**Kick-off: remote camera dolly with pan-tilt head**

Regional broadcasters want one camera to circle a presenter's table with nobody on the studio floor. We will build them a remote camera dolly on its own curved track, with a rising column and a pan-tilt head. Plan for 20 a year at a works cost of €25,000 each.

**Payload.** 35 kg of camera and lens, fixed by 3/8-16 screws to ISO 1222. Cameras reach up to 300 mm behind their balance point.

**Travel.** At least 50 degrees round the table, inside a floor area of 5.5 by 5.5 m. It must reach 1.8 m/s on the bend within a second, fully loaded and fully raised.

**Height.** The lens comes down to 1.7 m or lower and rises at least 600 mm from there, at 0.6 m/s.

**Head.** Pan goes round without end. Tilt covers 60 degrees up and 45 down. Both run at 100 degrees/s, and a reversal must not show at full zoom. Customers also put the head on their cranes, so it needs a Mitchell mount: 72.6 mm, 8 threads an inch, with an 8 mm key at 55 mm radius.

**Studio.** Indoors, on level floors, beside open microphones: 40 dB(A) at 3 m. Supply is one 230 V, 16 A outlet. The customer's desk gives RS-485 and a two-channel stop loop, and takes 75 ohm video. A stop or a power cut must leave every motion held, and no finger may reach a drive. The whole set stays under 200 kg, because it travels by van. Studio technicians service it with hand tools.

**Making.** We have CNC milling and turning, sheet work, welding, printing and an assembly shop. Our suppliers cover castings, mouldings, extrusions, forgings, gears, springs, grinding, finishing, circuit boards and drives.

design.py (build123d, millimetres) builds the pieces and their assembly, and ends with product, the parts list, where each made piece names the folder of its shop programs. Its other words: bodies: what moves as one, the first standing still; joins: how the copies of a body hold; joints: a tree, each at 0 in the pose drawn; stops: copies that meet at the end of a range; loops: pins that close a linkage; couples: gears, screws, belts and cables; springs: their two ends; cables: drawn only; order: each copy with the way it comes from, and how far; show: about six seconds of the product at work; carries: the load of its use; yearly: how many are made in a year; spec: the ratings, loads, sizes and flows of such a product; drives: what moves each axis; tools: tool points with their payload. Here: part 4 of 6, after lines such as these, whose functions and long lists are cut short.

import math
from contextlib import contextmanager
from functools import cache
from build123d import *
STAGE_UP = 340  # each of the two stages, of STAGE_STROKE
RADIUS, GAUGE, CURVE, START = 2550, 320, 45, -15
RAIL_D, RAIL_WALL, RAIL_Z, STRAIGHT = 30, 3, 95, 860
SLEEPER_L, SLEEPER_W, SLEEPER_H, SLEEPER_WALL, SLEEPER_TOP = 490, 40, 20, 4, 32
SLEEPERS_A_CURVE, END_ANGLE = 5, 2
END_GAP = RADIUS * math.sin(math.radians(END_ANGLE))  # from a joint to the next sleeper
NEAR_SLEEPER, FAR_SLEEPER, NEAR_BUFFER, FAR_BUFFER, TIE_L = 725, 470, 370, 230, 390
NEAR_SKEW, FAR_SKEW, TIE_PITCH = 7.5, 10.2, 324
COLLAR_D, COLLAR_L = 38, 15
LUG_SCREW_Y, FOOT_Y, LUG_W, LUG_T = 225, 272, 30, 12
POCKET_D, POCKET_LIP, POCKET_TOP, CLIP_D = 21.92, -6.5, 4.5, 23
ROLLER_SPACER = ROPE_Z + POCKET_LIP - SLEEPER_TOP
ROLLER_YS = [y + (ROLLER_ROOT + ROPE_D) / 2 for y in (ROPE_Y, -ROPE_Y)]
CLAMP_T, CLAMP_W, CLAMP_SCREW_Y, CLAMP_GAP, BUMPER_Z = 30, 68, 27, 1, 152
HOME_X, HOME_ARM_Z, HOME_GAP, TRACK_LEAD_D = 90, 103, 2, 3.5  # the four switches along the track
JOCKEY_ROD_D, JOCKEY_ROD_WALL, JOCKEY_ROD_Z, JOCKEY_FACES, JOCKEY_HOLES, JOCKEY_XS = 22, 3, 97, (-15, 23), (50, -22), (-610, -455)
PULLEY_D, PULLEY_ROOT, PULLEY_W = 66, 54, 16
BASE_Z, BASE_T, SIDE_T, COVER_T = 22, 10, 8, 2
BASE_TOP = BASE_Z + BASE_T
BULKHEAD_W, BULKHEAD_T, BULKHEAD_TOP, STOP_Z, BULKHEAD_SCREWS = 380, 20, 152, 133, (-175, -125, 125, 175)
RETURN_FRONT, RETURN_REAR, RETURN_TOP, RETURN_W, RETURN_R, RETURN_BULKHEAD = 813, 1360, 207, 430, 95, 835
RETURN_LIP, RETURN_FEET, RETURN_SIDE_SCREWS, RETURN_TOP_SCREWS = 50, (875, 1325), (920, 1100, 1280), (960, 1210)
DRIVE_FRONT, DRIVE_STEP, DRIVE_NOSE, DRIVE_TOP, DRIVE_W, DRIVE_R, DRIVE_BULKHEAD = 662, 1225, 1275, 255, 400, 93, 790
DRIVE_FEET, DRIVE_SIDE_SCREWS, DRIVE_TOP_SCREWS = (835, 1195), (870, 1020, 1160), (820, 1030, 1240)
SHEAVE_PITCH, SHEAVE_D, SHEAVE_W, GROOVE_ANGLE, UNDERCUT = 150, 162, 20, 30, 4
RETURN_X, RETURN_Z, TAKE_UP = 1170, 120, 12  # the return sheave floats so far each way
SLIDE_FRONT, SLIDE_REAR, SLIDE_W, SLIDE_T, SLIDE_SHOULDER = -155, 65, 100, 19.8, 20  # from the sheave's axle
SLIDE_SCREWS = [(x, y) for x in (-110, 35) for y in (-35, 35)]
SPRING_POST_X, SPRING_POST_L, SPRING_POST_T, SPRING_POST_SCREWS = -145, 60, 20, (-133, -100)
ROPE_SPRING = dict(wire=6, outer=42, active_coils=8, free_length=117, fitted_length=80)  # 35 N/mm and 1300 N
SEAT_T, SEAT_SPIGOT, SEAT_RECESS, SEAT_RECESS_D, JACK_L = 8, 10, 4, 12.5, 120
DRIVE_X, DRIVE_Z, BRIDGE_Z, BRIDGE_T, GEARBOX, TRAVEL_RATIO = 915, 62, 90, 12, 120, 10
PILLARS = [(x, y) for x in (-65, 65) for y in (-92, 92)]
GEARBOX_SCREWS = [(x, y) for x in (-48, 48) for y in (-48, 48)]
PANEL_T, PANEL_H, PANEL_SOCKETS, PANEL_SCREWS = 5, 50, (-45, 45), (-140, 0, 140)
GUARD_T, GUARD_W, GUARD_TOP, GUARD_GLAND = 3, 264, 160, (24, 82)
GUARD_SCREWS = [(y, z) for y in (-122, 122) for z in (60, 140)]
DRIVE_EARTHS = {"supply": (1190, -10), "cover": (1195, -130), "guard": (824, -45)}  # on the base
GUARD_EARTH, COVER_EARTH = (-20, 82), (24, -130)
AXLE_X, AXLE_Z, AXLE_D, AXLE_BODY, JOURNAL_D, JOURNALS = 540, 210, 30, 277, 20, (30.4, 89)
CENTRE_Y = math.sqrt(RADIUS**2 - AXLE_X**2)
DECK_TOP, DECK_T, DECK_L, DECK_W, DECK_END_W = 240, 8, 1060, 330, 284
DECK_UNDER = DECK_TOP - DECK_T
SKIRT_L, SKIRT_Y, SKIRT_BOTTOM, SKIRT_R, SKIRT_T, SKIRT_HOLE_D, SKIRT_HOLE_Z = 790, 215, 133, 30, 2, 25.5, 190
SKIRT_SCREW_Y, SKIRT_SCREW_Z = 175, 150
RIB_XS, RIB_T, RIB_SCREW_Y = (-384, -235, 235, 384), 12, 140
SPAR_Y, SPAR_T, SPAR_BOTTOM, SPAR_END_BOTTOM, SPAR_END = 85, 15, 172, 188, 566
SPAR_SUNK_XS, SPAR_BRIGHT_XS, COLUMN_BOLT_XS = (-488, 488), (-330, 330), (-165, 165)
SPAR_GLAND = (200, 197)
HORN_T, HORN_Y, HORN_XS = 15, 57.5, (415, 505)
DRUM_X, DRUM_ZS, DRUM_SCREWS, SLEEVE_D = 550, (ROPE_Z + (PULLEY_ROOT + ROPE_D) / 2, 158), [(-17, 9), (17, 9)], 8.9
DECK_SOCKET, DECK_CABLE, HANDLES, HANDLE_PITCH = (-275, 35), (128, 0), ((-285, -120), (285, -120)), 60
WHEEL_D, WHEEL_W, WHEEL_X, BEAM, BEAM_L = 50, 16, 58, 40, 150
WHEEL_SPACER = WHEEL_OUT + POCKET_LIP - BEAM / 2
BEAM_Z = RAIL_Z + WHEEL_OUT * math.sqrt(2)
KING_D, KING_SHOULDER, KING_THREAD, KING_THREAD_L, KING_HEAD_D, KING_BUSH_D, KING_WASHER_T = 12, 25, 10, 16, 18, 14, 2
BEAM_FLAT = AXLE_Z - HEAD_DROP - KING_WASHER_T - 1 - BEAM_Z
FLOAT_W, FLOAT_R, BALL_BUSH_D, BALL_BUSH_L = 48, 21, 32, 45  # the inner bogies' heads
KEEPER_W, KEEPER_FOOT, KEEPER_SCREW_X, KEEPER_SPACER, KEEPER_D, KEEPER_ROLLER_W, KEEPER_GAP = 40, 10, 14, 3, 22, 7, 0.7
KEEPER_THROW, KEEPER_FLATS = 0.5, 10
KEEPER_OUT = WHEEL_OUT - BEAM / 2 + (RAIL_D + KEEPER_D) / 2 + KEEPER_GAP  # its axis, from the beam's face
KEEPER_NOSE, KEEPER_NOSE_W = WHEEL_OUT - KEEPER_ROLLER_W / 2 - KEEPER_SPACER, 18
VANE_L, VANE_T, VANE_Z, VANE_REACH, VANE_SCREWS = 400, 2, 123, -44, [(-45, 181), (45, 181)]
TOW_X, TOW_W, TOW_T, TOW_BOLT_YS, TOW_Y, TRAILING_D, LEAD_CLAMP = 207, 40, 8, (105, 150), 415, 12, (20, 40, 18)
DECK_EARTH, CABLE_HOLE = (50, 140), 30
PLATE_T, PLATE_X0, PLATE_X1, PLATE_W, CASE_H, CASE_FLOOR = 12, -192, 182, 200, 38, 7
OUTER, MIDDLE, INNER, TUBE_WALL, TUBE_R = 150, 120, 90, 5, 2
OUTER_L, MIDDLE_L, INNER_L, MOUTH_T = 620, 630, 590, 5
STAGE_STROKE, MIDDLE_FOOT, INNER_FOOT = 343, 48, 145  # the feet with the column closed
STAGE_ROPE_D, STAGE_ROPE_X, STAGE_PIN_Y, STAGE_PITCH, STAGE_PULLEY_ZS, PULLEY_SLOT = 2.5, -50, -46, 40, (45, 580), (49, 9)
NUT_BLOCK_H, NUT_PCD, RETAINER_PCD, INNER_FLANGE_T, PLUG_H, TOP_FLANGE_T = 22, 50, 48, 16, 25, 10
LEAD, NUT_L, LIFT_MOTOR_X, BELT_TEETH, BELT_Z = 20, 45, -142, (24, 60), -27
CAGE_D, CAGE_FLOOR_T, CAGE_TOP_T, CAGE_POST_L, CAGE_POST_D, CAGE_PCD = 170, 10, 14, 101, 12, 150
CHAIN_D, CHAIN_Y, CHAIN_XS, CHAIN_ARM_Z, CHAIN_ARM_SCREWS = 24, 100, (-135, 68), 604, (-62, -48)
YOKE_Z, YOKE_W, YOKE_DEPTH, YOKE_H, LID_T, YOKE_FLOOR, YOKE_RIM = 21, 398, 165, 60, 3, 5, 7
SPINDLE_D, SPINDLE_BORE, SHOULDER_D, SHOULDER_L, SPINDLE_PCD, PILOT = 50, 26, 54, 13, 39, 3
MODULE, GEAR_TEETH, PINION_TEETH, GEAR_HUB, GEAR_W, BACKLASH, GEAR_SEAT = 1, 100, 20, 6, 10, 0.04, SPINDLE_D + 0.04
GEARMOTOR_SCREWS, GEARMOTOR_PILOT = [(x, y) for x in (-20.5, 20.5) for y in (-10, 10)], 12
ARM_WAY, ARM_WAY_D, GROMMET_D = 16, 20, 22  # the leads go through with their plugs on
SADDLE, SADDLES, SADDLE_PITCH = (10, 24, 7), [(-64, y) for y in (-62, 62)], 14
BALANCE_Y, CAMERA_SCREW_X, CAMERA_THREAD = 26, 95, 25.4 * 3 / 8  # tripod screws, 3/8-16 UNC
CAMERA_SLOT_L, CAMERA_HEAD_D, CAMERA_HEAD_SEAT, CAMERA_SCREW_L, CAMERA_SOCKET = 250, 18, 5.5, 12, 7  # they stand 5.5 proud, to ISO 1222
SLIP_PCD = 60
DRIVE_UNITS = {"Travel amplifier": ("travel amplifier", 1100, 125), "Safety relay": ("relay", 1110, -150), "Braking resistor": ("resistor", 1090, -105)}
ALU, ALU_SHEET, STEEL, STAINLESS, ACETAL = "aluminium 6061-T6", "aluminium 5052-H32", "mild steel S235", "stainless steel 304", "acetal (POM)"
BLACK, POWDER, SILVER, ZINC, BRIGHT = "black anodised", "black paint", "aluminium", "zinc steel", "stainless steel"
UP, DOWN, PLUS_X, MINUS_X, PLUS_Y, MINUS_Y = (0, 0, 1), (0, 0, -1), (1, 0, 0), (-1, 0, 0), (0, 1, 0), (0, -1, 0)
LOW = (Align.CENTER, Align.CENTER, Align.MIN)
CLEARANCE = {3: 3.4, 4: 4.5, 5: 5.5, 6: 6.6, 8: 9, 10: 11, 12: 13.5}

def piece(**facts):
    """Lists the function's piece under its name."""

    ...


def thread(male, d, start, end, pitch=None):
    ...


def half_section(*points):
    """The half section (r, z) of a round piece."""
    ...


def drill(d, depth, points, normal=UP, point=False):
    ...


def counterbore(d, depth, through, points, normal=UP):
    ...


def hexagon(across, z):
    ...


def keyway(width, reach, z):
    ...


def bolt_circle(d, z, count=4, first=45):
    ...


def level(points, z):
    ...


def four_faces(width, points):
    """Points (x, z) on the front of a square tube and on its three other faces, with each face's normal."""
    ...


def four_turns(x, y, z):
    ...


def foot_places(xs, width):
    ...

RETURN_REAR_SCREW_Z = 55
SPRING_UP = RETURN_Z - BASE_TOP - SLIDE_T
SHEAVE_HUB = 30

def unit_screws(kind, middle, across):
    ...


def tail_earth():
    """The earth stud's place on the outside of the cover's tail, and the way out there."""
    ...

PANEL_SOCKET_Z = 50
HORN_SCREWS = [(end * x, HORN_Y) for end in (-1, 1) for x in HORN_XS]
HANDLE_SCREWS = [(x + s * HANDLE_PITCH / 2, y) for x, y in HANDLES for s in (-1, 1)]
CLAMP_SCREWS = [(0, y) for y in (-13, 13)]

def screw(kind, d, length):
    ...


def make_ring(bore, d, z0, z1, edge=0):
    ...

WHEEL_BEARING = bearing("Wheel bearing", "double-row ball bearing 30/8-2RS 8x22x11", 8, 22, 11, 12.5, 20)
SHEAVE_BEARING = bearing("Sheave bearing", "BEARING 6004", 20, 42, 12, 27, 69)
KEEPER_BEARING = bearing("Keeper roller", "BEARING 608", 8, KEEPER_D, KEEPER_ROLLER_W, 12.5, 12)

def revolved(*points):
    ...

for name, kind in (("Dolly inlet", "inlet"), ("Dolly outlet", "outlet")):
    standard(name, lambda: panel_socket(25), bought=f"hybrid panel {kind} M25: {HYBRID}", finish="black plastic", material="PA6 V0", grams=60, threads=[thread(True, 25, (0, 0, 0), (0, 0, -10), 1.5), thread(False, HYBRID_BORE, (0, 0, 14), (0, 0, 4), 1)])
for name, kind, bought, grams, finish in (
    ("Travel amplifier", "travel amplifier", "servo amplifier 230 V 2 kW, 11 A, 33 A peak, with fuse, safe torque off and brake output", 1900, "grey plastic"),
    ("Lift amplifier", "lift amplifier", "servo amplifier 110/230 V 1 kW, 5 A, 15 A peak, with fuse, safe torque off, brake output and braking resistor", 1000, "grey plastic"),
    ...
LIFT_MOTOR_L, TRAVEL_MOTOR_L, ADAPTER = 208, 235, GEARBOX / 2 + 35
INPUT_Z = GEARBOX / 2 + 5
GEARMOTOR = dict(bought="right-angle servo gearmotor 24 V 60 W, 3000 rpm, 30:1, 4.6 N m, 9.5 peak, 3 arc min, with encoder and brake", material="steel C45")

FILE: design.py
@piece(**GEARMOTOR, finish="steel", grams=17, threads=[thread(False, 3, (0, 0, GEAR_W - 0.2), (0, 0, 1))])
def make_gearmotor_shaft():
    """The pinion's seat begins at z = 0."""
    with BuildPart() as shaft:
        revolve(half_section((0, -20.8), (5, -20.8), (5, 0), (4, 0), (4, GEAR_W - 0.6), (3.6, GEAR_W - 0.2), (0, GEAR_W - 0.2)), Axis.Z)
        extrude(keyway(2, 4.8, 1), 8)
        drill(3, GEAR_W - 1.2, [(0, 0, GEAR_W - 0.2)])
    return shaft.part


SLIP_RING = dict(bought="capsule slip ring 22 with M20 socket: 3 x 15 A, 8 x 2 A and 75 ohm video", material=ALU, finish="#b9a66a paint")
SLIP_TOP = 62


@piece(**SLIP_RING, grams=90, threads=[thread(False, 20, (0, 0, -16), (0, 0, -6), 1)])
def make_slip_ring():
    with BuildPart() as body:
        revolve(half_section((0, -6), (10, -6), (10, -16), (13, -16), (13, -3), (34, -3), (34, 0), (11, 0), (11, SLIP_TOP), (8.05, SLIP_TOP), (8.05, 40.2), (9.55, 40.2), (9.55, 20), (0, 20)), Axis.Z)
        drill(CLEARANCE[3], 3, bolt_circle(SLIP_PCD, 0, first=0))
    return body.part


@piece(**SLIP_RING, grams=30)
def make_slip_rotor():
    return revolved((0, 20.2), (9.5, 20.2), (9.5, 40), (8, 40), (8, SLIP_TOP + 6), (0, SLIP_TOP + 6))


LEAD_SLEEVE_L = 50


@piece(bought="PTFE tube 16x18x50", finish="white plastic", material="PTFE", grams=6)
def make_lead_sleeve():
    """Pushed onto the rotor's neck, it turns with the leads and keeps them off the standing spindle and gear."""
    return make_ring(15.96, 18, 0, LEAD_SLEEVE_L)


ENCODER_T = 10


@piece(bought="magnetic encoder ring 80, a million steps a turn, with hub for a 50 shaft", finish="steel", material="stainless steel 430", grams=150)
def make_encoder_ring():
    with BuildPart() as disc:
        revolve(half_section((SPINDLE_BORE / 2, PILOT), (SPINDLE_D / 2 + 0.02, PILOT), (SPINDLE_D / 2 + 0.02, 0), (SHOULDER_D / 2, 0), (SHOULDER_D / 2, 2), (40, 2), (40, 6), (SHOULDER_D / 2, 6), (SHOULDER_D / 2, ENCODER_T), (SPINDLE_BORE / 2, ENCODER_T)), Axis.Z)
        counterbore(5, 3, ENCODER_T, bolt_circle(SPINDLE_PCD, ENCODER_T))
    return disc.part


@piece(bought="absolute magnetic encoder ring 80x54x4", finish="steel", material="stainless steel 430", grams=80)
def make_pan_ring():
    return make_ring(SHOULDER_D + 0.06, 80, GEAR_HUB - 4, GEAR_HUB)


@piece(bought="magnetic read head 5 V on its stand", finish="black plastic", material="PA6-GF30", grams=35)
def make_read_head():
    with BuildPart() as head:
        Box(50, 32, 4, align=LOW)
        with Locations((0, 12, 0)):
            Box(22, 15, 32.5, align=LOW)
        drill(CLEARANCE[3], 4, level(GEARMOTOR_SCREWS, 4))
    return head.part


@piece(bought="rubber grommet 22 x 3, bore 16", finish="black rubber", material="rubber EPDM", grams=3)
def make_grommet():
    r = GROMMET_D / 2
    return revolved((8, -1), (r + 1, -1), (r + 1, 0), (r, 0), (r, LID_T), (r + 2, LID_T), (r + 2, LID_T + 2), (8, LID_T + 2))


@piece(bought="cable tie saddle 24 x 10 x 7, for two M3 screws", finish="black plastic", material="PA6", grams=1.5)
def make_tie_saddle():
    with BuildPart() as saddle:
        Box(*SADDLE, align=LOW)
        with Locations((0, 0, 1.5)):
            Box(SADDLE[0], 5, 2, align=LOW, mode=Mode.SUBTRACT)
        drill(CLEARANCE[3], SADDLE[2], [(0, s * SADDLE_PITCH / 2, SADDLE[2]) for s in (-1, 1)])
    return saddle.part


@piece(bought="wing screw M5x20 with plastic grip", finish="#e8581c plastic", material="PA6-GF30", grams=9, threads=[thread(True, 5, (0, 0, 0), (0, 0, -20))])
def make_wing_screw():
    with BuildPart() as wing:
        revolve(half_section((0, -20), (2, -20), (2.5, -19.5), (2.5, 0), (4.3, 0), (4.3, 8), (7, 10), (7, 20), (0, 20)), Axis.Z)
        with BuildSketch(Plane.XY.offset(15)):
            SlotOverall(44, 9, rotation=50)
        extrude(amount=13)
    return wing.part


@piece(bought="tripod screw 3/8-16 x 12, low head with hexagon socket", finish=BRIGHT, material=STAINLESS, grams=15, threads=[thread(True, CAMERA_THREAD, (0, 0, -4), (0, 0, -CAMERA_SCREW_L), 25.4 / 16)])
def make_camera_screw():
    r, head, tip = CAMERA_THREAD / 2, CAMERA_HEAD_D / 2, -CAMERA_SCREW_L
    with BuildPart() as part:
        revolve(half_section((0, tip), (r - 0.7, tip), (r, tip + 0.7), (r, 0), (head, 0), (head, 4.5), (head - 0.5, 5), (0, 5)), Axis.Z)
        extrude(hexagon(5, 5), -3.5, mode=Mode.SUBTRACT)
    return part.part


@piece(bought="broadcast camera with zoom lens, hood, base plate and 24 V adaptor", finish="#26282c plastic", material=ALU, grams=7000, threads=[thread(False, CAMERA_THREAD, (x, 0, 0), (x, 0, CAMERA_SOCKET), 25.4 / 16) for x in (-CAMERA_SCREW_X, CAMERA_SCREW_X)])
def make_camera():
    """It stands on z = 0 and looks along x."""
    lens = 95
    with BuildPart() as camera:
        with BuildSketch(Plane.XZ) as body:
            Polygon((-255, 45), (-150, 45), (-130, 62), (-20, 62), (0, 28), (95, 28), (95, 185), (60, 215), (-255, 215), align=None)
            fillet(body.vertices(), 10)
        extrude(amount=62, both=True)
        chamfer(camera.faces().filter_by(Axis.Y).edges(), 6)
        with BuildSketch(Plane.XZ):  # base plate
            Polygon((-215, 12), (-170, 0), (110, 0), (110, 20), (85, 32), (5, 32), (-10, 20), (-165, 20), (-175, 48), (-215, 48), align=None)
        extrude(amount=38, both=True)
        with Locations((-275, 0, 165)):  # battery plate
            Box(44, 84, 135)
        with Locations((-297, 0, 170)):
            Box(8, 40, 80, mode=Mode.SUBTRACT)
        with Locations((-150, -62, 170), (-150, 62, 170)):
            Box(110, 6, 18, mode=Mode.SUBTRACT)
        with BuildSketch(Plane.YZ.offset(-255)):  # sockets
            with GridLocations(30, 0, 3, 1), Locations((0, 72)):
                Circle(10)
        extrude(amount=-26)
        with BuildSketch(Plane.XZ) as handle:
            Polygon((-215, 212), (-195, 288), (70, 280), (75, 258), (50, 258), (50, 212), (22, 212), (15, 258), (-175, 264), (-185, 212), align=None)
            fillet([v for v in handle.vertices() if v.Y > 220], 5)
        extrude(amount=14, both=True)
        with BuildSketch(Plane.XY.offset(lens)):  # barrel, with its zoom and focus rings
            Polygon((90, 0), (90, 36), (125, 36), (125, 42), (200, 42), (200, 45), (265, 45), (265, 41), (292, 41), (292, 0), align=None)
        revolve(axis=Axis((0, 0, lens), PLUS_X))
        with BuildSketch(Plane.YZ.offset(120)):  # servo grip
            with Locations((-62, lens)):
                RectangleRounded(56, 84, 22)
        extrude(amount=115)
        for grow, mode in ((0, Mode.ADD), (-5, Mode.SUBTRACT)):  # hood
            for x, wide, high, r in ((290 - 2 * grow, 104, 100, 40), (355, 165, 135, 22)):
                with BuildSketch(Plane.YZ.offset(x)):
                    with Locations((0, lens)):
                        RectangleRounded(wide + 2 * grow, high + 2 * grow, r + grow)
            loft(mode=mode)
        drill(CAMERA_THREAD, CAMERA_SOCKET, [(x, 0, 0) for x in (-CAMERA_SCREW_X, CAMERA_SCREW_X)], DOWN)
    return camera.part


# ---------------------------------------------------------------- where everything goes, in the order of assembly
# What is set once and clamped (feet, keepers' eccentrics, jockey arms, jack screw, guide studs, rope anchors, lift motor, cradle rods, camera plate) has no joint
PLACES, BODIES, JOINS, JOINTS, STOPS, LOOPS, COUPLES, ORDER = {}, {"track": []}, [], [], [], [], [], [[]]


def spot(frame, *point):
    return [round(v, 3) for v in (frame * Pos(*point)).position]


def way_of(frame, way):
    return [round(v, 5) for v in Vector(way).normalized().transform(Matrix(frame.wrapped.Transformation()), is_direction=True)]


def facing(point, normal, x_dir=None):
    return Location(Plane(point, x_dir=x_dir, z_dir=normal))


def copy_of(name, place, body):
    PLACES.setdefault(name, []).append(place)
    BODIES.setdefault(body, []).append(f"{name}-{len(PLACES[name])}")
    return BODIES[body][-1]


def put(name, places, body, way=UP, travel=40, **how):
    """Copies of a piece, each brought in from that way of its own."""
    names = [copy_of(name, place, body) for place in places]
    ways = [way_of(place, way) for place in places]
    for one in dict.fromkeys(map(tuple, ways)):
        ORDER[-1].append({"put": [n for n, w in zip(names, ways) if tuple(w) == one], **(how or {"from": list(one), "travel": travel})})
    return names


def put_one(name, place, body, way=UP, travel=40, **how):
    return put(name, [place], body, way, travel, **how)[0]


def put_unit(parts, way, travel=40):
    """The parts (name, place, body) of one bought unit."""
    names = [copy_of(*part) for part in parts]
    ORDER[-1].append({"put": names, "from": way_of(parts[0][1], way), "travel": travel})
    return names


def fasten(kind, d, length, frame, points, normal, body, travel=0):
    return put(screw(kind, d, length), [frame * facing(p, normal) for p in points], body, travel=travel or length + 5)


@contextmanager
def group(name, frame=Location(), way=UP, travel=100, **how):
    """What is built aside and then put in as one."""
    ORDER.append([])
    yield
    steps = ORDER.pop()
    ORDER[-1] += [{"group": name, "steps": steps}, {"put": ["@" + name], **({} if "path" in how else {"from": way_of(frame, way), "travel": travel}), **how}]


def join(how, *pairs):
    JOINS.extend([a, b, how] for a, b in pairs)


def joint(name, kind, on, frame, axis=UP, **more):
    """Each joint moves the body of its own name."""
    JOINTS.append({"name": name, "type": kind, "on": on, "moves": name, "at": spot(frame, 0, 0, 0), "axis": way_of(frame, axis), **more})


def stop(name, at, *between):
    STOPS.append({"joint": name, "at": at, "between": list(between)})


def put_bearing(rings, place, outer_body, inner_body, seat, way=UP, preload=0):
    outer, inner = put_unit([(rings[0], place * Pos(Vector(way) * preload), outer_body), (rings[1], place, inner_body)], way)
    join("press", (outer, seat))
    return inner


def put_runner(name, body, on, place, spacer, length):
    """A wheel, roller or pulley on its bearing, spacer and screw; the spacer stands on the place."""
    centre = place * Pos(0, 0, (WHEEL_SPACER if spacer == "Wheel spacer" else ROLLER_SPACER) - POCKET_LIP)
    joint(body, "hinge", on, centre)
    put_one(spacer, place, on)
    with group(body, place, travel=25):
        runner = put_one(name, centre, body)
        put_bearing(WHEEL_BEARING, centre * Pos(0, 0, POCKET_LIP), body, on, runner)
        join("snap", (put_one("Circlip", centre * Pos(0, 0, POCKET_TOP + 0.05), body), runner))
    fasten("Button screw", 8, length, centre, [(0, 0, POCKET_TOP)], UP, on, 55 if name == "Rope roller" else 0)


def put_earth(place, body):
    put_one("Earth tag", place, body)
    fasten("Cap screw", 4, 8, place, [(0, 0, 1)], UP, body)


def behind(place, sheet):
    return place * facing((0, 0, -sheet), DOWN, PLUS_X)


def put_earth_stud(place, sheet, body):
    """Through a cover, from that place on its outside."""
    fasten("Cover screw", 4, 10, place, [(0, 0, 0)], UP, body)
    put_one("Earth tag", behind(place, sheet), body, travel=15)
    put_one("Nut M4", behind(place, sheet) * Pos(0, 0, 1), body, travel=15)


def on_track(angle, x=0, y=0, z=0):
    return Pos(0, CENTRE_Y) * Rot(0, 0, angle) * Pos(x, y - RADIUS, z)


RAILS = (-GAUGE / 2, GAUGE / 2)
END = START + 2 * CURVE
SLEEPER_STEP = (CURVE - 2 * END_ANGLE) / (SLEEPERS_A_CURVE - 1)
SLEEPER_ANGLES = [[START + n * CURVE + END_ANGLE + k * SLEEPER_STEP for k in range(SLEEPERS_A_CURVE)] for n in (0, 1)]
ROLLER_ANGLES = [a for curve in SLEEPER_ANGLES for a in curve[::2]]


def weld_section(rails, frames):
    names = [put_one(name, place, "track") for name, place in rails]
    for frame in frames:
        posts = put("Rail post", [frame * Pos(0, y, SLEEPER_TOP) for y in RAILS], "track", DOWN)
        sleeper = put_one("Sleeper", frame * Pos(0, 0, SLEEPER_TOP), "track", DOWN)
        join("weld", *zip(posts, names), *[(post, sleeper) for post in posts])
    return names


def press_cones(rails, angle):
    join("press", *zip(put("Joint cone", [on_track(angle, 0, y, RAIL_Z) * Rot(0, 90, 0) for y in RAILS], "track"), rails))


def fit_feet(frames):
    sides = [frame * Rot(0, 0, a) for frame in frames for a in (0, 180)]
    lug_top = SLEEPER_TOP - SLEEPER_WALL
    put("Foot lug", [side * Pos(0, LUG_SCREW_Y, lug_top) for side in sides], "track", DOWN)
    put(screw("Cover screw", 8, 16), [side * Pos(0, LUG_SCREW_Y, SLEEPER_TOP) for side in sides], "track")
    put("Nut M10", [side * Pos(0, FOOT_Y, lug_top) for side in sides], "track")
    put("Foot spindle", [side * Pos(0, FOOT_Y, 0) for side in sides], "track")
    put("Foot pad", [side * Pos(0, FOOT_Y, 0) for side in sides], "track", DOWN)


def weld_collars(frame, bulkhead, rails):
    """Each is welded on the side away from its bulkhead."""
    join("weld", *zip(put("Rail collar", [frame * facing((bulkhead - COLLAR_L, y, RAIL_Z), PLUS_X) for y in RAILS], "track", travel=100), rails))


def fit_buffers(frame, toward, skew):
    """A tie under both rails, clamped to them, with two bumpers that face the dolly."""
    clamps = [frame * Pos(-toward * y * math.tan(math.radians(skew)), y, 0) for y in RAILS]
    put("Buffer stand", [clamp * Pos(0, 0, RAIL_Z) for clamp in clamps], "track", DOWN)
    blocks = put("Buffer block", [clamp * Pos(0, 0, RAIL_Z) for clamp in clamps], "track")
    put(screw("Cap screw", 6, 30), [clamp * Pos(0, s * CLAMP_SCREW_Y, RAIL_Z + 16 + CLAMP_GAP / 2) for clamp in clamps for s in (-1, 1)], "track")
    put_one("Buffer tie", frame * Pos(0, 0, SLEEPER_TOP) * Rot(0, 0, toward * skew), "track", DOWN)
    put(screw("Cap screw", 8, 20), [clamp * facing((0, 0, SLEEPER_TOP - SLEEPER_WALL), DOWN) for clamp in clamps], "track", travel=25)
    put("Bumper", [clamp * facing((toward * CLAMP_T / 2, 0, BUMPER_Z), (toward, 0, 0)) for clamp in clamps], "track")
    return blocks


for n, angles in enumerate(SLEEPER_ANGLES):
    with group(f"curve {n + 1}", on_track(START + n * CURVE), PLUS_X, 60):
        rails = weld_section([(name, on_track(START + n * CURVE, 0, y, RAIL_Z)) for name, y in zip(("Outer rail", "Inner rail"), RAILS)], [on_track(a) for a in angles])
        press_cones(rails, START + (n + 1) * CURVE)
        fit_feet([on_track(a) for a in (angles[:-1] if n else angles[1:])])
        rollers = [on_track(a, 0, y, SLEEPER_TOP) for a in angles[::2] for y in ROLLER_YS]
        for k, place in enumerate(rollers):
            put_runner("Rope roller", f"roller {len(rollers) * n + k + 1}", "track", place, "Roller spacer", 30)
        put("Lock nut M8", [place * facing((0, 0, -SLEEPER_WALL), DOWN) for place in rollers], "track")
# The two end switches trip just beyond the range. The two between them correct any slip of the rope at each pass, a braking distance before the ends
HOME_ANGLES = [a for curve in SLEEPER_ANGLES for a in curve[1::2]]
HOME_POSTS = [on_track(a) * Rot(0, 0, 180 * (a in SLEEPER_ANGLES[0])) for a in HOME_ANGLES]
HOMES = [post * facing((HOME_X, 0, VANE_Z - HOME_GAP), DOWN) for post in HOME_POSTS]
put("Home post", [post * Pos(0, 0, SLEEPER_TOP) for post in HOME_POSTS], "track")
put(screw("Cover screw", 8, 16), [post * facing((0, 0, SLEEPER_TOP - SLEEPER_WALL), DOWN) for post in HOME_POSTS], "track", travel=21)
put("Proximity switch", HOMES, "track")
put("Switch nut", [post * Pos(HOME_X, 0, HOME_ARM_Z) for post in HOME_POSTS], "track")

# Dolly
DOLLY = Location()
joint("travel", "hinge", "track", Pos(0, CENTRE_Y, RAIL_Z), range=[0, END + START])  # a hinge for the curve alone: the dolly also runs onto both straights, up to the buffers
PIN_RADII = [math.sqrt((RADIUS - y) ** 2 - WHEEL_X**2) for y in RAILS]
PIN_YS = [CENTRE_Y - math.sqrt(r**2 - AXLE_X**2) for r in PIN_RADII]
AXLE_Y = PIN_YS[0] + JOURNALS[0] / 2
FLOAT = [AXLE_Y + AXLE_BODY + FLOAT_W / 2 - PIN_YS[1], AXLE_Y + AXLE_BODY + JOURNALS[1] - FLOAT_W / 2 - PIN_YS[1]]  # on a straight it has gone 7.5 inward
WHEEL_TURNS = {}


def build_bogie(k, x, side):
    """Side 0 runs on the outer rail. In the beam's frame the wheels are on +y and -z."""
    head_place = Pos(x, PIN_YS[side], AXLE_Z)
    swivel = Pos(x, PIN_YS[side], BEAM_Z) * Rot(0, 0, math.degrees(math.asin(x / PIN_RADII[side])) + 180 * side)
    beam_place, rock, steer = swivel * Rot(-45, 0, 0), f"bogie {k} rock", f"bogie {k} swivel"
    joint(rock, "turn-slide" if side else "hinge", "travel", head_place, PLUS_Y, range={"slide": FLOAT, "turn": [-10, 10]} if side else [-10, 10])
    joint(steer, "hinge", rock, swivel, range=[-20, 20])
    LOOPS.append({"between": [steer, "track"], "at": [0, CENTRE_Y, RAIL_Z], "axis": UP})  # no pin: the rail, bent about this axis, steers the bogie
    with group(f"bogie {k}", way=(0, 2 * side - 1, 0), travel=130):
        beam = put_one("Bogie beam", beam_place, steer)
        join("press", (put_one("King bush", swivel * Pos(0, 0, BEAM_FLAT), steer), beam))
        put_one("King washer", swivel * Pos(0, 0, BEAM_FLAT + 1), rock)
        head = put_one("Floating head" if side else "Bogie head", head_place, rock)
        bush = put_one("Ball bush", head_place * facing((0, FLOAT_W / 2, 0), PLUS_Y), rock, travel=55) if side else put_one("Axle bush", head_place * Rot(90, 0, 0), rock)
        join("press", (bush, head))
        put_one("King pin", swivel * facing((0, 0, BEAM_FLAT + 1 - KING_SHOULDER), DOWN), rock)
        for n, place in enumerate(beam_place * facing((along, 0, 0), normal) for along in (-WHEEL_X, WHEEL_X) for normal in (PLUS_Y, DOWN)):
            name = f"wheel {4 * k + n - 3}"
            put_runner("Wheel", name, steer, place * Pos(0, 0, BEAM / 2), "Wheel spacer", 35)
            WHEEL_TURNS[name] = (-1) ** (n + side) * PIN_RADII[side] / (WHEEL_D / 2)
        for n, (normal, along) in enumerate(((PLUS_Y, PLUS_X), (DOWN, MINUS_X))):
            keeper, name = beam_place * facing(Vector(normal) * BEAM / 2, normal, along), f"keeper {2 * k + n - 1}"
            roller = keeper * facing((-KEEPER_THROW, KEEPER_NOSE + KEEPER_SPACER, KEEPER_OUT), PLUS_Y, PLUS_X)
            joint(name, "hinge", steer, roller)
            put_one("Keeper", keeper, steer)
            fasten("Cap screw", 6, 20, keeper, [(s * KEEPER_SCREW_X, 0, KEEPER_FOOT) for s in (-1, 1)], UP, steer, 60)
            put_one("Keeper spacer", roller * Pos(0, 0, -KEEPER_SPACER), steer)
            put_unit([(KEEPER_BEARING[0], roller, name), (KEEPER_BEARING[1], roller, steer)], UP)
            put_one("Keeper washer", roller * Pos(KEEPER_THROW, 0, KEEPER_ROLLER_W), steer)
            fasten("Cover screw", 5, 20, roller, [(KEEPER_THROW, 0, KEEPER_ROLLER_W + 1.2)], UP, steer)
    return head


DRUM_Y = HORN_Y - (HORN_T + PULLEY_W) / 2

with group("dolly", travel=200, turn={"at": [0, CENTRE_Y, RAIL_Z], "axis": UP, "angle": -33}):
    put_one("Deck", DOLLY, "travel")
    for y in (SPAR_Y, -SPAR_Y):
        put_one("Spar", Pos(0, y, 0), "travel", DOWN)
        fasten("Sunk screw", 8, 20, DOLLY, [(x, y, DECK_TOP) for x in SPAR_SUNK_XS], UP, "travel")
        put("Washer M8", [Pos(x, y, DECK_TOP) for x in SPAR_BRIGHT_XS], "travel")
        fasten("Deck bolt", 8, 20, DOLLY, [(x, y, DECK_TOP + 1.6) for x in SPAR_BRIGHT_XS], UP, "travel")
    for end in (-1, 1):
        put_one("Rope horn", Pos(0, HORN_Y) * Rot(0, 0, 90 - 90 * end), "travel", DOWN, 80)
        for name, z in zip(("Tow drum", "Rope drum"), DRUM_ZS):
            drum = facing((end * DRUM_X, DRUM_Y, z), MINUS_Y, PLUS_X)
            put_one(name, drum, "travel")
            put("Drum sleeve", [drum * Pos(x, y, 0) for x, y in DRUM_SCREWS], "travel")
            put("Washer M6", [drum * Pos(x, y, PULLEY_W / 2) for x, y in DRUM_SCREWS], "travel")
            fasten("Cover screw", 6, 30, drum, level(DRUM_SCREWS, PULLEY_W / 2 + 1.6), UP, "travel")
    fasten("Sunk screw", 8, 25, DOLLY, level(HORN_SCREWS, DECK_TOP), UP, "travel")
    put_one("Gland", facing((SPAR_GLAND[0], SPAR_Y + SPAR_T / 2, SPAR_GLAND[1]), PLUS_Y), "travel")
    put_one("Switch vane", DOLLY, "travel", DOWN, 80)
    fasten("Cover screw", 5, 12, DOLLY, [(x, -SPAR_Y - SPAR_T / 2 - VANE_T, z) for x, z in VANE_SCREWS], MINUS_Y, "travel")
    DECK_TAG = facing((*DECK_EARTH, DECK_UNDER), DOWN, MINUS_X)
    put_earth(DECK_TAG, "travel")
    put("Rib", [Pos(x, 0, 0) for x in RIB_XS], "travel", DOWN, 80)
    fasten("Sunk screw", 6, 20, DOLLY, [(x, s * RIB_SCREW_Y, DECK_TOP) for x in RIB_XS for s in (-1, 1)], UP, "travel")
    put("Deck handle", [Pos(x, y, DECK_TOP) for x, y in HANDLES], "travel")
    fasten("Button screw", 5, 10, DOLLY, level(HANDLE_SCREWS, DECK_TOP + 3), UP, "travel")
    put_one("Control socket", Pos(*DECK_SOCKET, DECK_TOP), "travel")
    with group("far skirt", way=PLUS_Y):
        put_one("Skirt", DOLLY, "travel")
        INLET = facing((0, SKIRT_Y, SKIRT_HOLE_Z), PLUS_Y)
        put_one("Dolly inlet", INLET, "travel")
        SKIRT_TAG = facing((0, SKIRT_Y - SKIRT_T, SKIRT_HOLE_Z), MINUS_Y, PLUS_X)
        put_one("Earth tag M25", SKIRT_TAG, "travel")
        put_one("Inlet nut", SKIRT_TAG * Pos(0, 0, 1), "travel")
    put_one("Skirt", Rot(0, 0, 180), "travel", PLUS_Y)
    for s in (-1, 1):
        fasten("Cover screw", 4, 10, DOLLY, [(x, s * SKIRT_SCREW_Y, DECK_TOP) for x in RIB_XS], UP, "travel")
        fasten("Cover screw", 4, 10, DOLLY, [(x, s * SKIRT_Y, SKIRT_SCREW_Z) for x in RIB_XS], (0, s, 0), "travel")
    put_one("Tow arm", Pos(TOW_X, 0, DECK_TOP), "travel")
    fasten("Cover screw", 8, 16, DOLLY, [(TOW_X, y, DECK_TOP + TOW_T) for y in TOW_BOLT_YS], UP, "travel")
    TOW_CLAMP = facing((TOW_X, TOW_Y, DECK_TOP), DOWN, PLUS_X)
    put_one("Lead clamp", TOW_CLAMP, "travel")
    fasten("Cap screw", 5, 25, TOW_CLAMP, level(CLAMP_SCREWS, LEAD_CLAMP[2]), UP, "travel")
    for n, end in enumerate((-1, 1)):
        axle = put_one("Axle", facing((end * AXLE_X, AXLE_Y, AXLE_Z), PLUS_Y), "travel", UP, 400)
        fasten("Set screw", 6, 10, DOLLY, [(end * (AXLE_X + AXLE_D / 2 - 0.02 + 10), y, AXLE_Z) for y in (-SPAR_Y, SPAR_Y)], (end, 0, 0), "travel")
        for side, y in enumerate((AXLE_Y - JOURNALS[0], AXLE_Y + AXLE_BODY + JOURNALS[1])):
            head = build_bogie(2 * n + side + 1, end * AXLE_X, side)
            tip = facing((end * AXLE_X, y, AXLE_Z), (0, 2 * side - 1, 0))
            cap = put_one("Axle cap", tip, "travel")
            fasten("Button screw", 8, 25, tip, [(0, 0, 10)], UP, "travel")
        for at, other in zip(FLOAT, (axle, cap)):
            stop(f"bogie {2 * n + 2} rock.slide", at, head, other)

# The straights
NEAR, FAR = on_track(START), on_track(END)
RETURN, DRIVE = NEAR * Rot(0, 0, 180), FAR
JOCKEY_Y = ROLLER_YS[1]
PILLAR_XS = (NEAR_BUFFER + JOCKEY_Y * math.tan(math.radians(NEAR_SKEW)), NEAR_SLEEPER)
JOCKEYS = [NEAR * facing((x, JOCKEY_Y + JOCKEY_FACES[0], JOCKEY_ROD_Z + z), MINUS_Y, PLUS_X) for x, z in zip(JOCKEY_XS, JOCKEY_HOLES)]
with group("near straight", NEAR, MINUS_X, 60):
    rails = weld_section([("Straight rail", NEAR * Pos(0, y, RAIL_Z) * Rot(0, 0, 180)) for y in RAILS], [NEAR * Pos(-x, 0, 0) for x in (END_GAP, NEAR_SLEEPER)])
    weld_collars(RETURN, RETURN_BULKHEAD, rails[::-1])
    press_cones(rails, START)
    fit_feet([NEAR * Pos(-END_GAP, 0, 0)])
    join("clamp", *zip(fit_buffers(NEAR * Pos(-NEAR_BUFFER, 0, 0), 1, NEAR_SKEW), rails))
    put("Jockey pillar", [NEAR * Pos(-x, JOCKEY_Y, SLEEPER_TOP) for x in PILLAR_XS], "track")
    put("Washer M6", [NEAR * facing((-x, JOCKEY_Y, SLEEPER_TOP - SLEEPER_WALL), DOWN) for x in PILLAR_XS], "track")
    fasten("Cover screw", 6, 20, NEAR, [(-x, JOCKEY_Y, SLEEPER_TOP - SLEEPER_WALL - 1.6) for x in PILLAR_XS], DOWN, "track")
    put("Jockey arm", [NEAR * Pos(x, JOCKEY_Y, JOCKEY_ROD_Z) for x in JOCKEY_XS], "track", UP, 100)
    put_one("Jockey rod", NEAR * Pos(-NEAR_SLEEPER - 20, JOCKEY_Y, JOCKEY_ROD_Z), "track", MINUS_X, 420)
    fasten("Set screw", 6, 8, NEAR, [(-x, JOCKEY_Y, JOCKEY_ROD_Z + JOCKEY_ROD_D / 2 + 8) for x in PILLAR_XS], UP, "track")
    fasten("Set screw", 8, 12, NEAR, [(x, JOCKEY_Y + JOCKEY_ROD_D / 2 + 12, JOCKEY_ROD_Z) for x in JOCKEY_XS], PLUS_Y, "track")
    for k, place in enumerate(JOCKEYS):
        put_runner("Jockey pulley", f"jockey {k + 1}", "track", place, "Roller spacer", 30)
with group("far straight", FAR, PLUS_X, 60):
    rails = weld_section([("Straight rail", FAR * Pos(0, y, RAIL_Z)) for y in RAILS], [FAR * Pos(x, 0, 0) for x in (END_GAP, FAR_SLEEPER)])
    weld_collars(DRIVE, DRIVE_BULKHEAD, rails)
    fit_feet([FAR * Pos(END_GAP, 0, 0)])
    join("clamp", *zip(fit_buffers(FAR * Pos(FAR_BUFFER, 0, 0), -1, FAR_SKEW), rails))
for before, after in ((NEAR * Pos(-END_GAP, 0, 0), on_track(SLEEPER_ANGLES[0][0])), (on_track(SLEEPER_ANGLES[0][-1]), on_track(SLEEPER_ANGLES[1][0])), (on_track(SLEEPER_ANGLES[1][-1]), FAR * Pos(END_GAP, 0, 0))):
    strap = facing((before.position + after.position) / 2 + (0, 0, SLEEPER_TOP), UP, after.position - before.position)
    put_one("Joint strap", strap, "track")
    put(screw("Cap screw", 8, 20), [frame * Pos(0, 0, SLEEPER_TOP + 4) for frame in (before, after)], "track")
    put("Lock nut M8", [frame * facing((0, 0, SLEEPER_TOP - SLEEPER_WALL), DOWN) for frame in (before, after)], "track", travel=14)


# End housings
def start_housing(frame, kind, bulkhead, width, feet):
    put_one(f"{kind} base", frame, "track")
    put_one("Bulkhead", frame * Pos(bulkhead, 0, 0), "track")
    put_one(f"{kind} guard", frame * Pos(bulkhead, 0, 0), "track", MINUS_X)
    fasten("Cover screw", 4, 10, frame, [(bulkhead - GUARD_T, y, z) for y, z in GUARD_SCREWS], MINUS_X, "track")
    fasten("Sunk screw", 6, 25, frame, [(bulkhead + BULKHEAD_T / 2, y, BASE_Z) for y in BULKHEAD_SCREWS], DOWN, "track")
    put("Bumper", [frame * facing((bulkhead, y, STOP_Z), MINUS_X) for y in RAILS], "track")
    put("Nut M10", [frame * facing((x, y, BASE_Z), DOWN) for x, y in foot_places(feet, width)], "track")
    put("Housing foot", [frame * Pos(x, y, 0) for x, y in foot_places(feet, width)], "track", DOWN)


def close_housing(frame, kind, bulkhead, width, side_screws, top_screws, top, earth=None):
    """The cover slides on from the side, before the second side plate. The set screws only keep the housing on while the rope is off."""
    for s in (-1, 1):
        fasten("Set screw", 8, 16, frame, [(bulkhead + BULKHEAD_T / 2, s * ((GAUGE + RAIL_D) / 2 + 16), RAIL_Z)], (0, s, 0), "track")
        put_one(f"{kind} side", frame * Pos(0, s * (width - SIDE_T) / 2, 0), "track", (0, s, 0))
        fasten("Cover screw", 5, 20, frame, [(x, s * width / 2, BASE_Z + BASE_T / 2) for x in side_screws], (0, s, 0), "track")
        if s < 0 and earth:
            with group("earthed cover", frame, PLUS_Y, width + 20):
                put_one(f"{kind} cover", frame, "track")
                put_earth_stud(earth, COVER_T, "track")
        elif s < 0:
            put_one(f"{kind} cover", frame, "track", PLUS_Y, width + 20)
    fasten("Cover screw", 4, 10, frame, [(x, s * (width - SIDE_T) / 2, top) for x in top_screws for s in (-1, 1)], UP, "track")


def mount_unit(name, kind, frame, body):
    put_one(name, frame, body)
    fasten("Cap screw", 4, 12, frame, level(unit_screws(kind, 0, 0), 3), UP, body)

SLIDE, RETURN_SHEAVE = RETURN * Pos(RETURN_X, 0, BASE_TOP), RETURN * Pos(RETURN_X, 0, RETURN_Z)
POST_SEAT = SLIDE * facing((SPRING_POST_X - SEAT_T, 0, SLIDE_T + SPRING_UP), MINUS_X)
JACK_SEAT = POST_SEAT * facing((0, 0, ROPE_SPRING["fitted_length"]), DOWN)
joint("take-up", "slide", "track", SLIDE, PLUS_X, range=[-TAKE_UP, TAKE_UP], holds_by="load")  # it floats between the spring and the rope
joint("return sheave", "hinge", "take-up", RETURN_SHEAVE)
with group("return unit", RETURN, PLUS_X, 60):
    start_housing(RETURN, "Return", RETURN_BULKHEAD, RETURN_W, RETURN_FEET)
    with group("slide"):
        slide = put_one("Tension slide", SLIDE, "take-up")
        put_one("Spring post", SLIDE * Pos(0, 0, SLIDE_T), "take-up")
        fasten("Sunk screw", 8, 35, SLIDE, [(x, 0, 0) for x in SPRING_POST_SCREWS], DOWN, "take-up")
        put_one("Spring seat", POST_SEAT, "take-up")
        fasten("Cap screw", 6, 30, POST_SEAT, [(0, 0, SEAT_SPIGOT)], UP, "take-up")
    guides = put("Slide screw", [SLIDE * Pos(x, y, SLIDE_SHOULDER) for x, y in SLIDE_SCREWS], "track")
    for at in (-TAKE_UP, TAKE_UP):
        stop("take-up", at, slide, guides[0])
    OFF_SPIGOT = [[20 * v for v in way_of(RETURN, MINUS_X)], [0, 0, 80]]
    SPRINGS = [{"copy": put_one("Rope spring", POST_SEAT, "track", path=OFF_SPIGOT), "from": ["take-up", spot(POST_SEAT, 0, 0, 0)], "to": ["track", spot(JACK_SEAT, 0, 0, 0)]}]
    put_one("Spring seat", JACK_SEAT, "track", path=OFF_SPIGOT)
    put_one("Jack nut", RETURN * facing((RETURN_BULKHEAD - GUARD_T, 0, RETURN_Z), MINUS_X), "track")
    put_one("Jack screw", JACK_SEAT * facing((0, 0, SEAT_RECESS - SEAT_T - JACK_L), DOWN), "track", travel=JACK_L + 20)
    put_one("Sheave axle", SLIDE * Pos(0, 0, SLIDE_T), "take-up")
    with group("return sheave"):
        sheave = put_one("Return sheave", RETURN_SHEAVE, "return sheave")
        put_bearing(SHEAVE_BEARING, RETURN_SHEAVE * Pos(0, 0, -SHEAVE_HUB / 2), "return sheave", "take-up", sheave, DOWN)
        put_one("Sheave spacer", RETURN_SHEAVE, "take-up")
        put_bearing(SHEAVE_BEARING, RETURN_SHEAVE * Pos(0, 0, 3), "return sheave", "take-up", sheave)
    put_one("Axle washer", RETURN_SHEAVE * Pos(0, 0, SHEAVE_HUB / 2), "take-up")
    fasten("Cap screw", 8, 16, RETURN_SHEAVE, [(0, 0, SHEAVE_HUB / 2 + 2)], UP, "take-up")
close_housing(RETURN, "Return", RETURN_BULKHEAD, RETURN_W, RETURN_SIDE_SCREWS, RETURN_TOP_SCREWS, RETURN_TOP)
fasten("Cover screw", 4, 10, RETURN, [(RETURN_REAR, s * (RETURN_W - SIDE_T) / 2, RETURN_REAR_SCREW_Z) for s in (-1, 1)], PLUS_X, "track")

GEARBOX_AT, TRACTION = DRIVE * Pos(DRIVE_X, 0, BRIDGE_Z + BRIDGE_T), DRIVE * Pos(DRIVE_X, 0, DRIVE_Z)
TRAVEL_MOTOR = GEARBOX_AT * facing((ADAPTER, 0, INPUT_Z), PLUS_X, PLUS_Y)
joint("traction sheave", "hinge", "track", TRACTION)
joint("travel rotor", "hinge", "track", TRAVEL_MOTOR)
with group("drive unit", DRIVE, PLUS_X, 120):
    start_housing(DRIVE, "Drive", DRIVE_BULKHEAD, DRIVE_W, DRIVE_FEET)
    put_one("Gland", DRIVE * facing((DRIVE_BULKHEAD - GUARD_T, *GUARD_GLAND), MINUS_X), "track")
    put_one("Gland nut", DRIVE * facing((DRIVE_BULKHEAD, *GUARD_GLAND), PLUS_X), "track")
    GUARD_STUD, COVER_STUD = DRIVE * facing((DRIVE_BULKHEAD - GUARD_T, *GUARD_EARTH), MINUS_X, DOWN), DRIVE * facing(*tail_earth(), PLUS_Y)
    put_earth_stud(GUARD_STUD, GUARD_T, "track")
    DRIVE_TAGS = {name: DRIVE * facing((x, y, BASE_TOP), UP, PLUS_Y) for name, (x, y) in DRIVE_EARTHS.items()}
    for tag in DRIVE_TAGS.values():
        put_earth(tag, "track")
    put("Bridge pillar", [DRIVE * Pos(DRIVE_X + x, y, BASE_TOP) for x, y in PILLARS], "track")
    fasten("Sunk screw", 8, 25, DRIVE, [(DRIVE_X + x, y, BASE_Z) for x, y in PILLARS], DOWN, "track")
    with group("winch"):
        put_unit([("Gearbox", GEARBOX_AT, "track"), ("Gearbox output", GEARBOX_AT, "traction sheave"), ("Gearbox input", TRAVEL_MOTOR, "travel rotor")], UP)
        put_one("Gear bridge", GEARBOX_AT * Pos(0, 0, -BRIDGE_T), "track", DOWN, 60)
        fasten("Cap screw", 8, 25, GEARBOX_AT, level(GEARBOX_SCREWS, -BRIDGE_T), DOWN, "track")
        put_one("Traction sheave", TRACTION, "traction sheave", DOWN)
        put_one("End washer", TRACTION * facing((0, 0, -SHEAVE_W / 2), DOWN), "traction sheave")
        fasten("Cap screw", 8, 20, TRACTION, [(0, 0, -SHEAVE_W / 2 - 3)], DOWN, "traction sheave")
        put_unit([("Travel motor", TRAVEL_MOTOR, "track"), ("Travel rotor", TRAVEL_MOTOR, "travel rotor")], UP, 60)
        fasten("Cap screw", 8, 25, TRAVEL_MOTOR, bolt_circle(145, 12), UP, "track")
    fasten("Cap screw", 8, 25, GEARBOX_AT, level(PILLARS, 0), UP, "track")
    for name, (kind, x, y) in DRIVE_UNITS.items():
        mount_unit(name, kind, DRIVE * Pos(x, y, BASE_TOP), "track")
    with group("socket panel", DRIVE, PLUS_X, 40):
        put_one("Socket panel", DRIVE * Pos(DRIVE_STEP - PANEL_T, 0, 0), "track", PLUS_X)
        for name, y in zip(("Control socket", "Mains inlet"), PANEL_SOCKETS):
            put_one(name, DRIVE * facing((DRIVE_STEP, y, PANEL_SOCKET_Z), PLUS_X), "track")
        PANEL_TAG = DRIVE * facing((DRIVE_STEP - PANEL_T, PANEL_SOCKETS[1], PANEL_SOCKET_Z), MINUS_X, PLUS_Y)
        put_one("Earth tag M20", PANEL_TAG, "track")
        put_one("Mains nut", PANEL_TAG * Pos(0, 0, 1), "track")
        OUTLET = DRIVE * facing((DRIVE_STEP, 0, PANEL_SOCKET_Z), PLUS_X, PLUS_Y)
        put_one("Dolly outlet", OUTLET, "track")
        put_one("Inlet nut", behind(OUTLET, PANEL_T), "track")
    fasten("Cover screw", 4, 12, DRIVE, [(DRIVE_STEP, y, BASE_Z + BASE_T / 2) for y in PANEL_SCREWS], PLUS_X, "track")
close_housing(DRIVE, "Drive", DRIVE_BULKHEAD, DRIVE_W, DRIVE_SIDE_SCREWS, DRIVE_TOP_SCREWS, DRIVE_TOP, COVER_STUD)
put_one("Trailing plug", OUTLET, "track", travel=160)
put_one("Trailing plug", INLET, "travel")

# Column
COLUMN = Pos(0, 0, DECK_TOP + PLATE_T)
MID, INN = COLUMN * Pos(0, 0, MIDDLE_FOOT + STAGE_UP), COLUMN * Pos(0, 0, INNER_FOOT + 2 * STAGE_UP)
LIFT_MOTOR, TURNS = COLUMN * Pos(LIFT_MOTOR_X, 0, 0), [Rot(0, 0, a) for a in (0, 90, 180, 270)]
CAGE = INN * Pos(0, 0, INNER_L + TOP_FLANGE_T)
CAGE_TOP = CAGE * Pos(0, 0, CAGE_FLOOR_T + CAGE_POST_L + CAGE_TOP_T)
CHAIN_ENDS = COLUMN * Pos(CHAIN_XS[0], CHAIN_Y, CHAIN_ARM_Z + 6), CAGE * Pos(CHAIN_XS[1], CHAIN_Y, CAGE_FLOOR_T + 6)
STROKE = [-STAGE_UP, STAGE_STROKE - STAGE_UP]
joint("lift", "slide", "travel", MID, range=STROKE)
joint("top stage", "slide", "lift", INN, range=STROKE)
joint("ball screw", "hinge", "travel", COLUMN)
joint("lift rotor", "hinge", "travel", LIFT_MOTOR)


def fasten_round(kind, d, length, frame, width, places, body):
    for points, normal in four_faces(width, places):
        fasten(kind, d, length, frame, points, normal, body)


def on_faces(frame, width, x, z):
    """A frame on each face of a tube, with its y up and its z outward."""
    return [frame * turn * facing((x, -width / 2, z), MINUS_Y, PLUS_X) for turn in TURNS]


def rope_studs(frame, y, low, high, body):
    for z, normal in ((low, DOWN), (high, UP)):
        put("Rope stud", [frame * facing(p, normal) for p in four_turns(STAGE_ROPE_X, y, z)], body, travel=10 if normal == DOWN else 40)


def stage_pulleys(z):
    put("Stage pulley", [MID * turn * facing((STAGE_ROPE_X, STAGE_PIN_Y, z), PLUS_X, MINUS_Y) for turn in TURNS], "lift", PLUS_X, 50)
    put("Pulley pin", [MID * turn * facing((-MIDDLE / 2, STAGE_PIN_Y, z), MINUS_X) for turn in TURNS], "lift", travel=20)
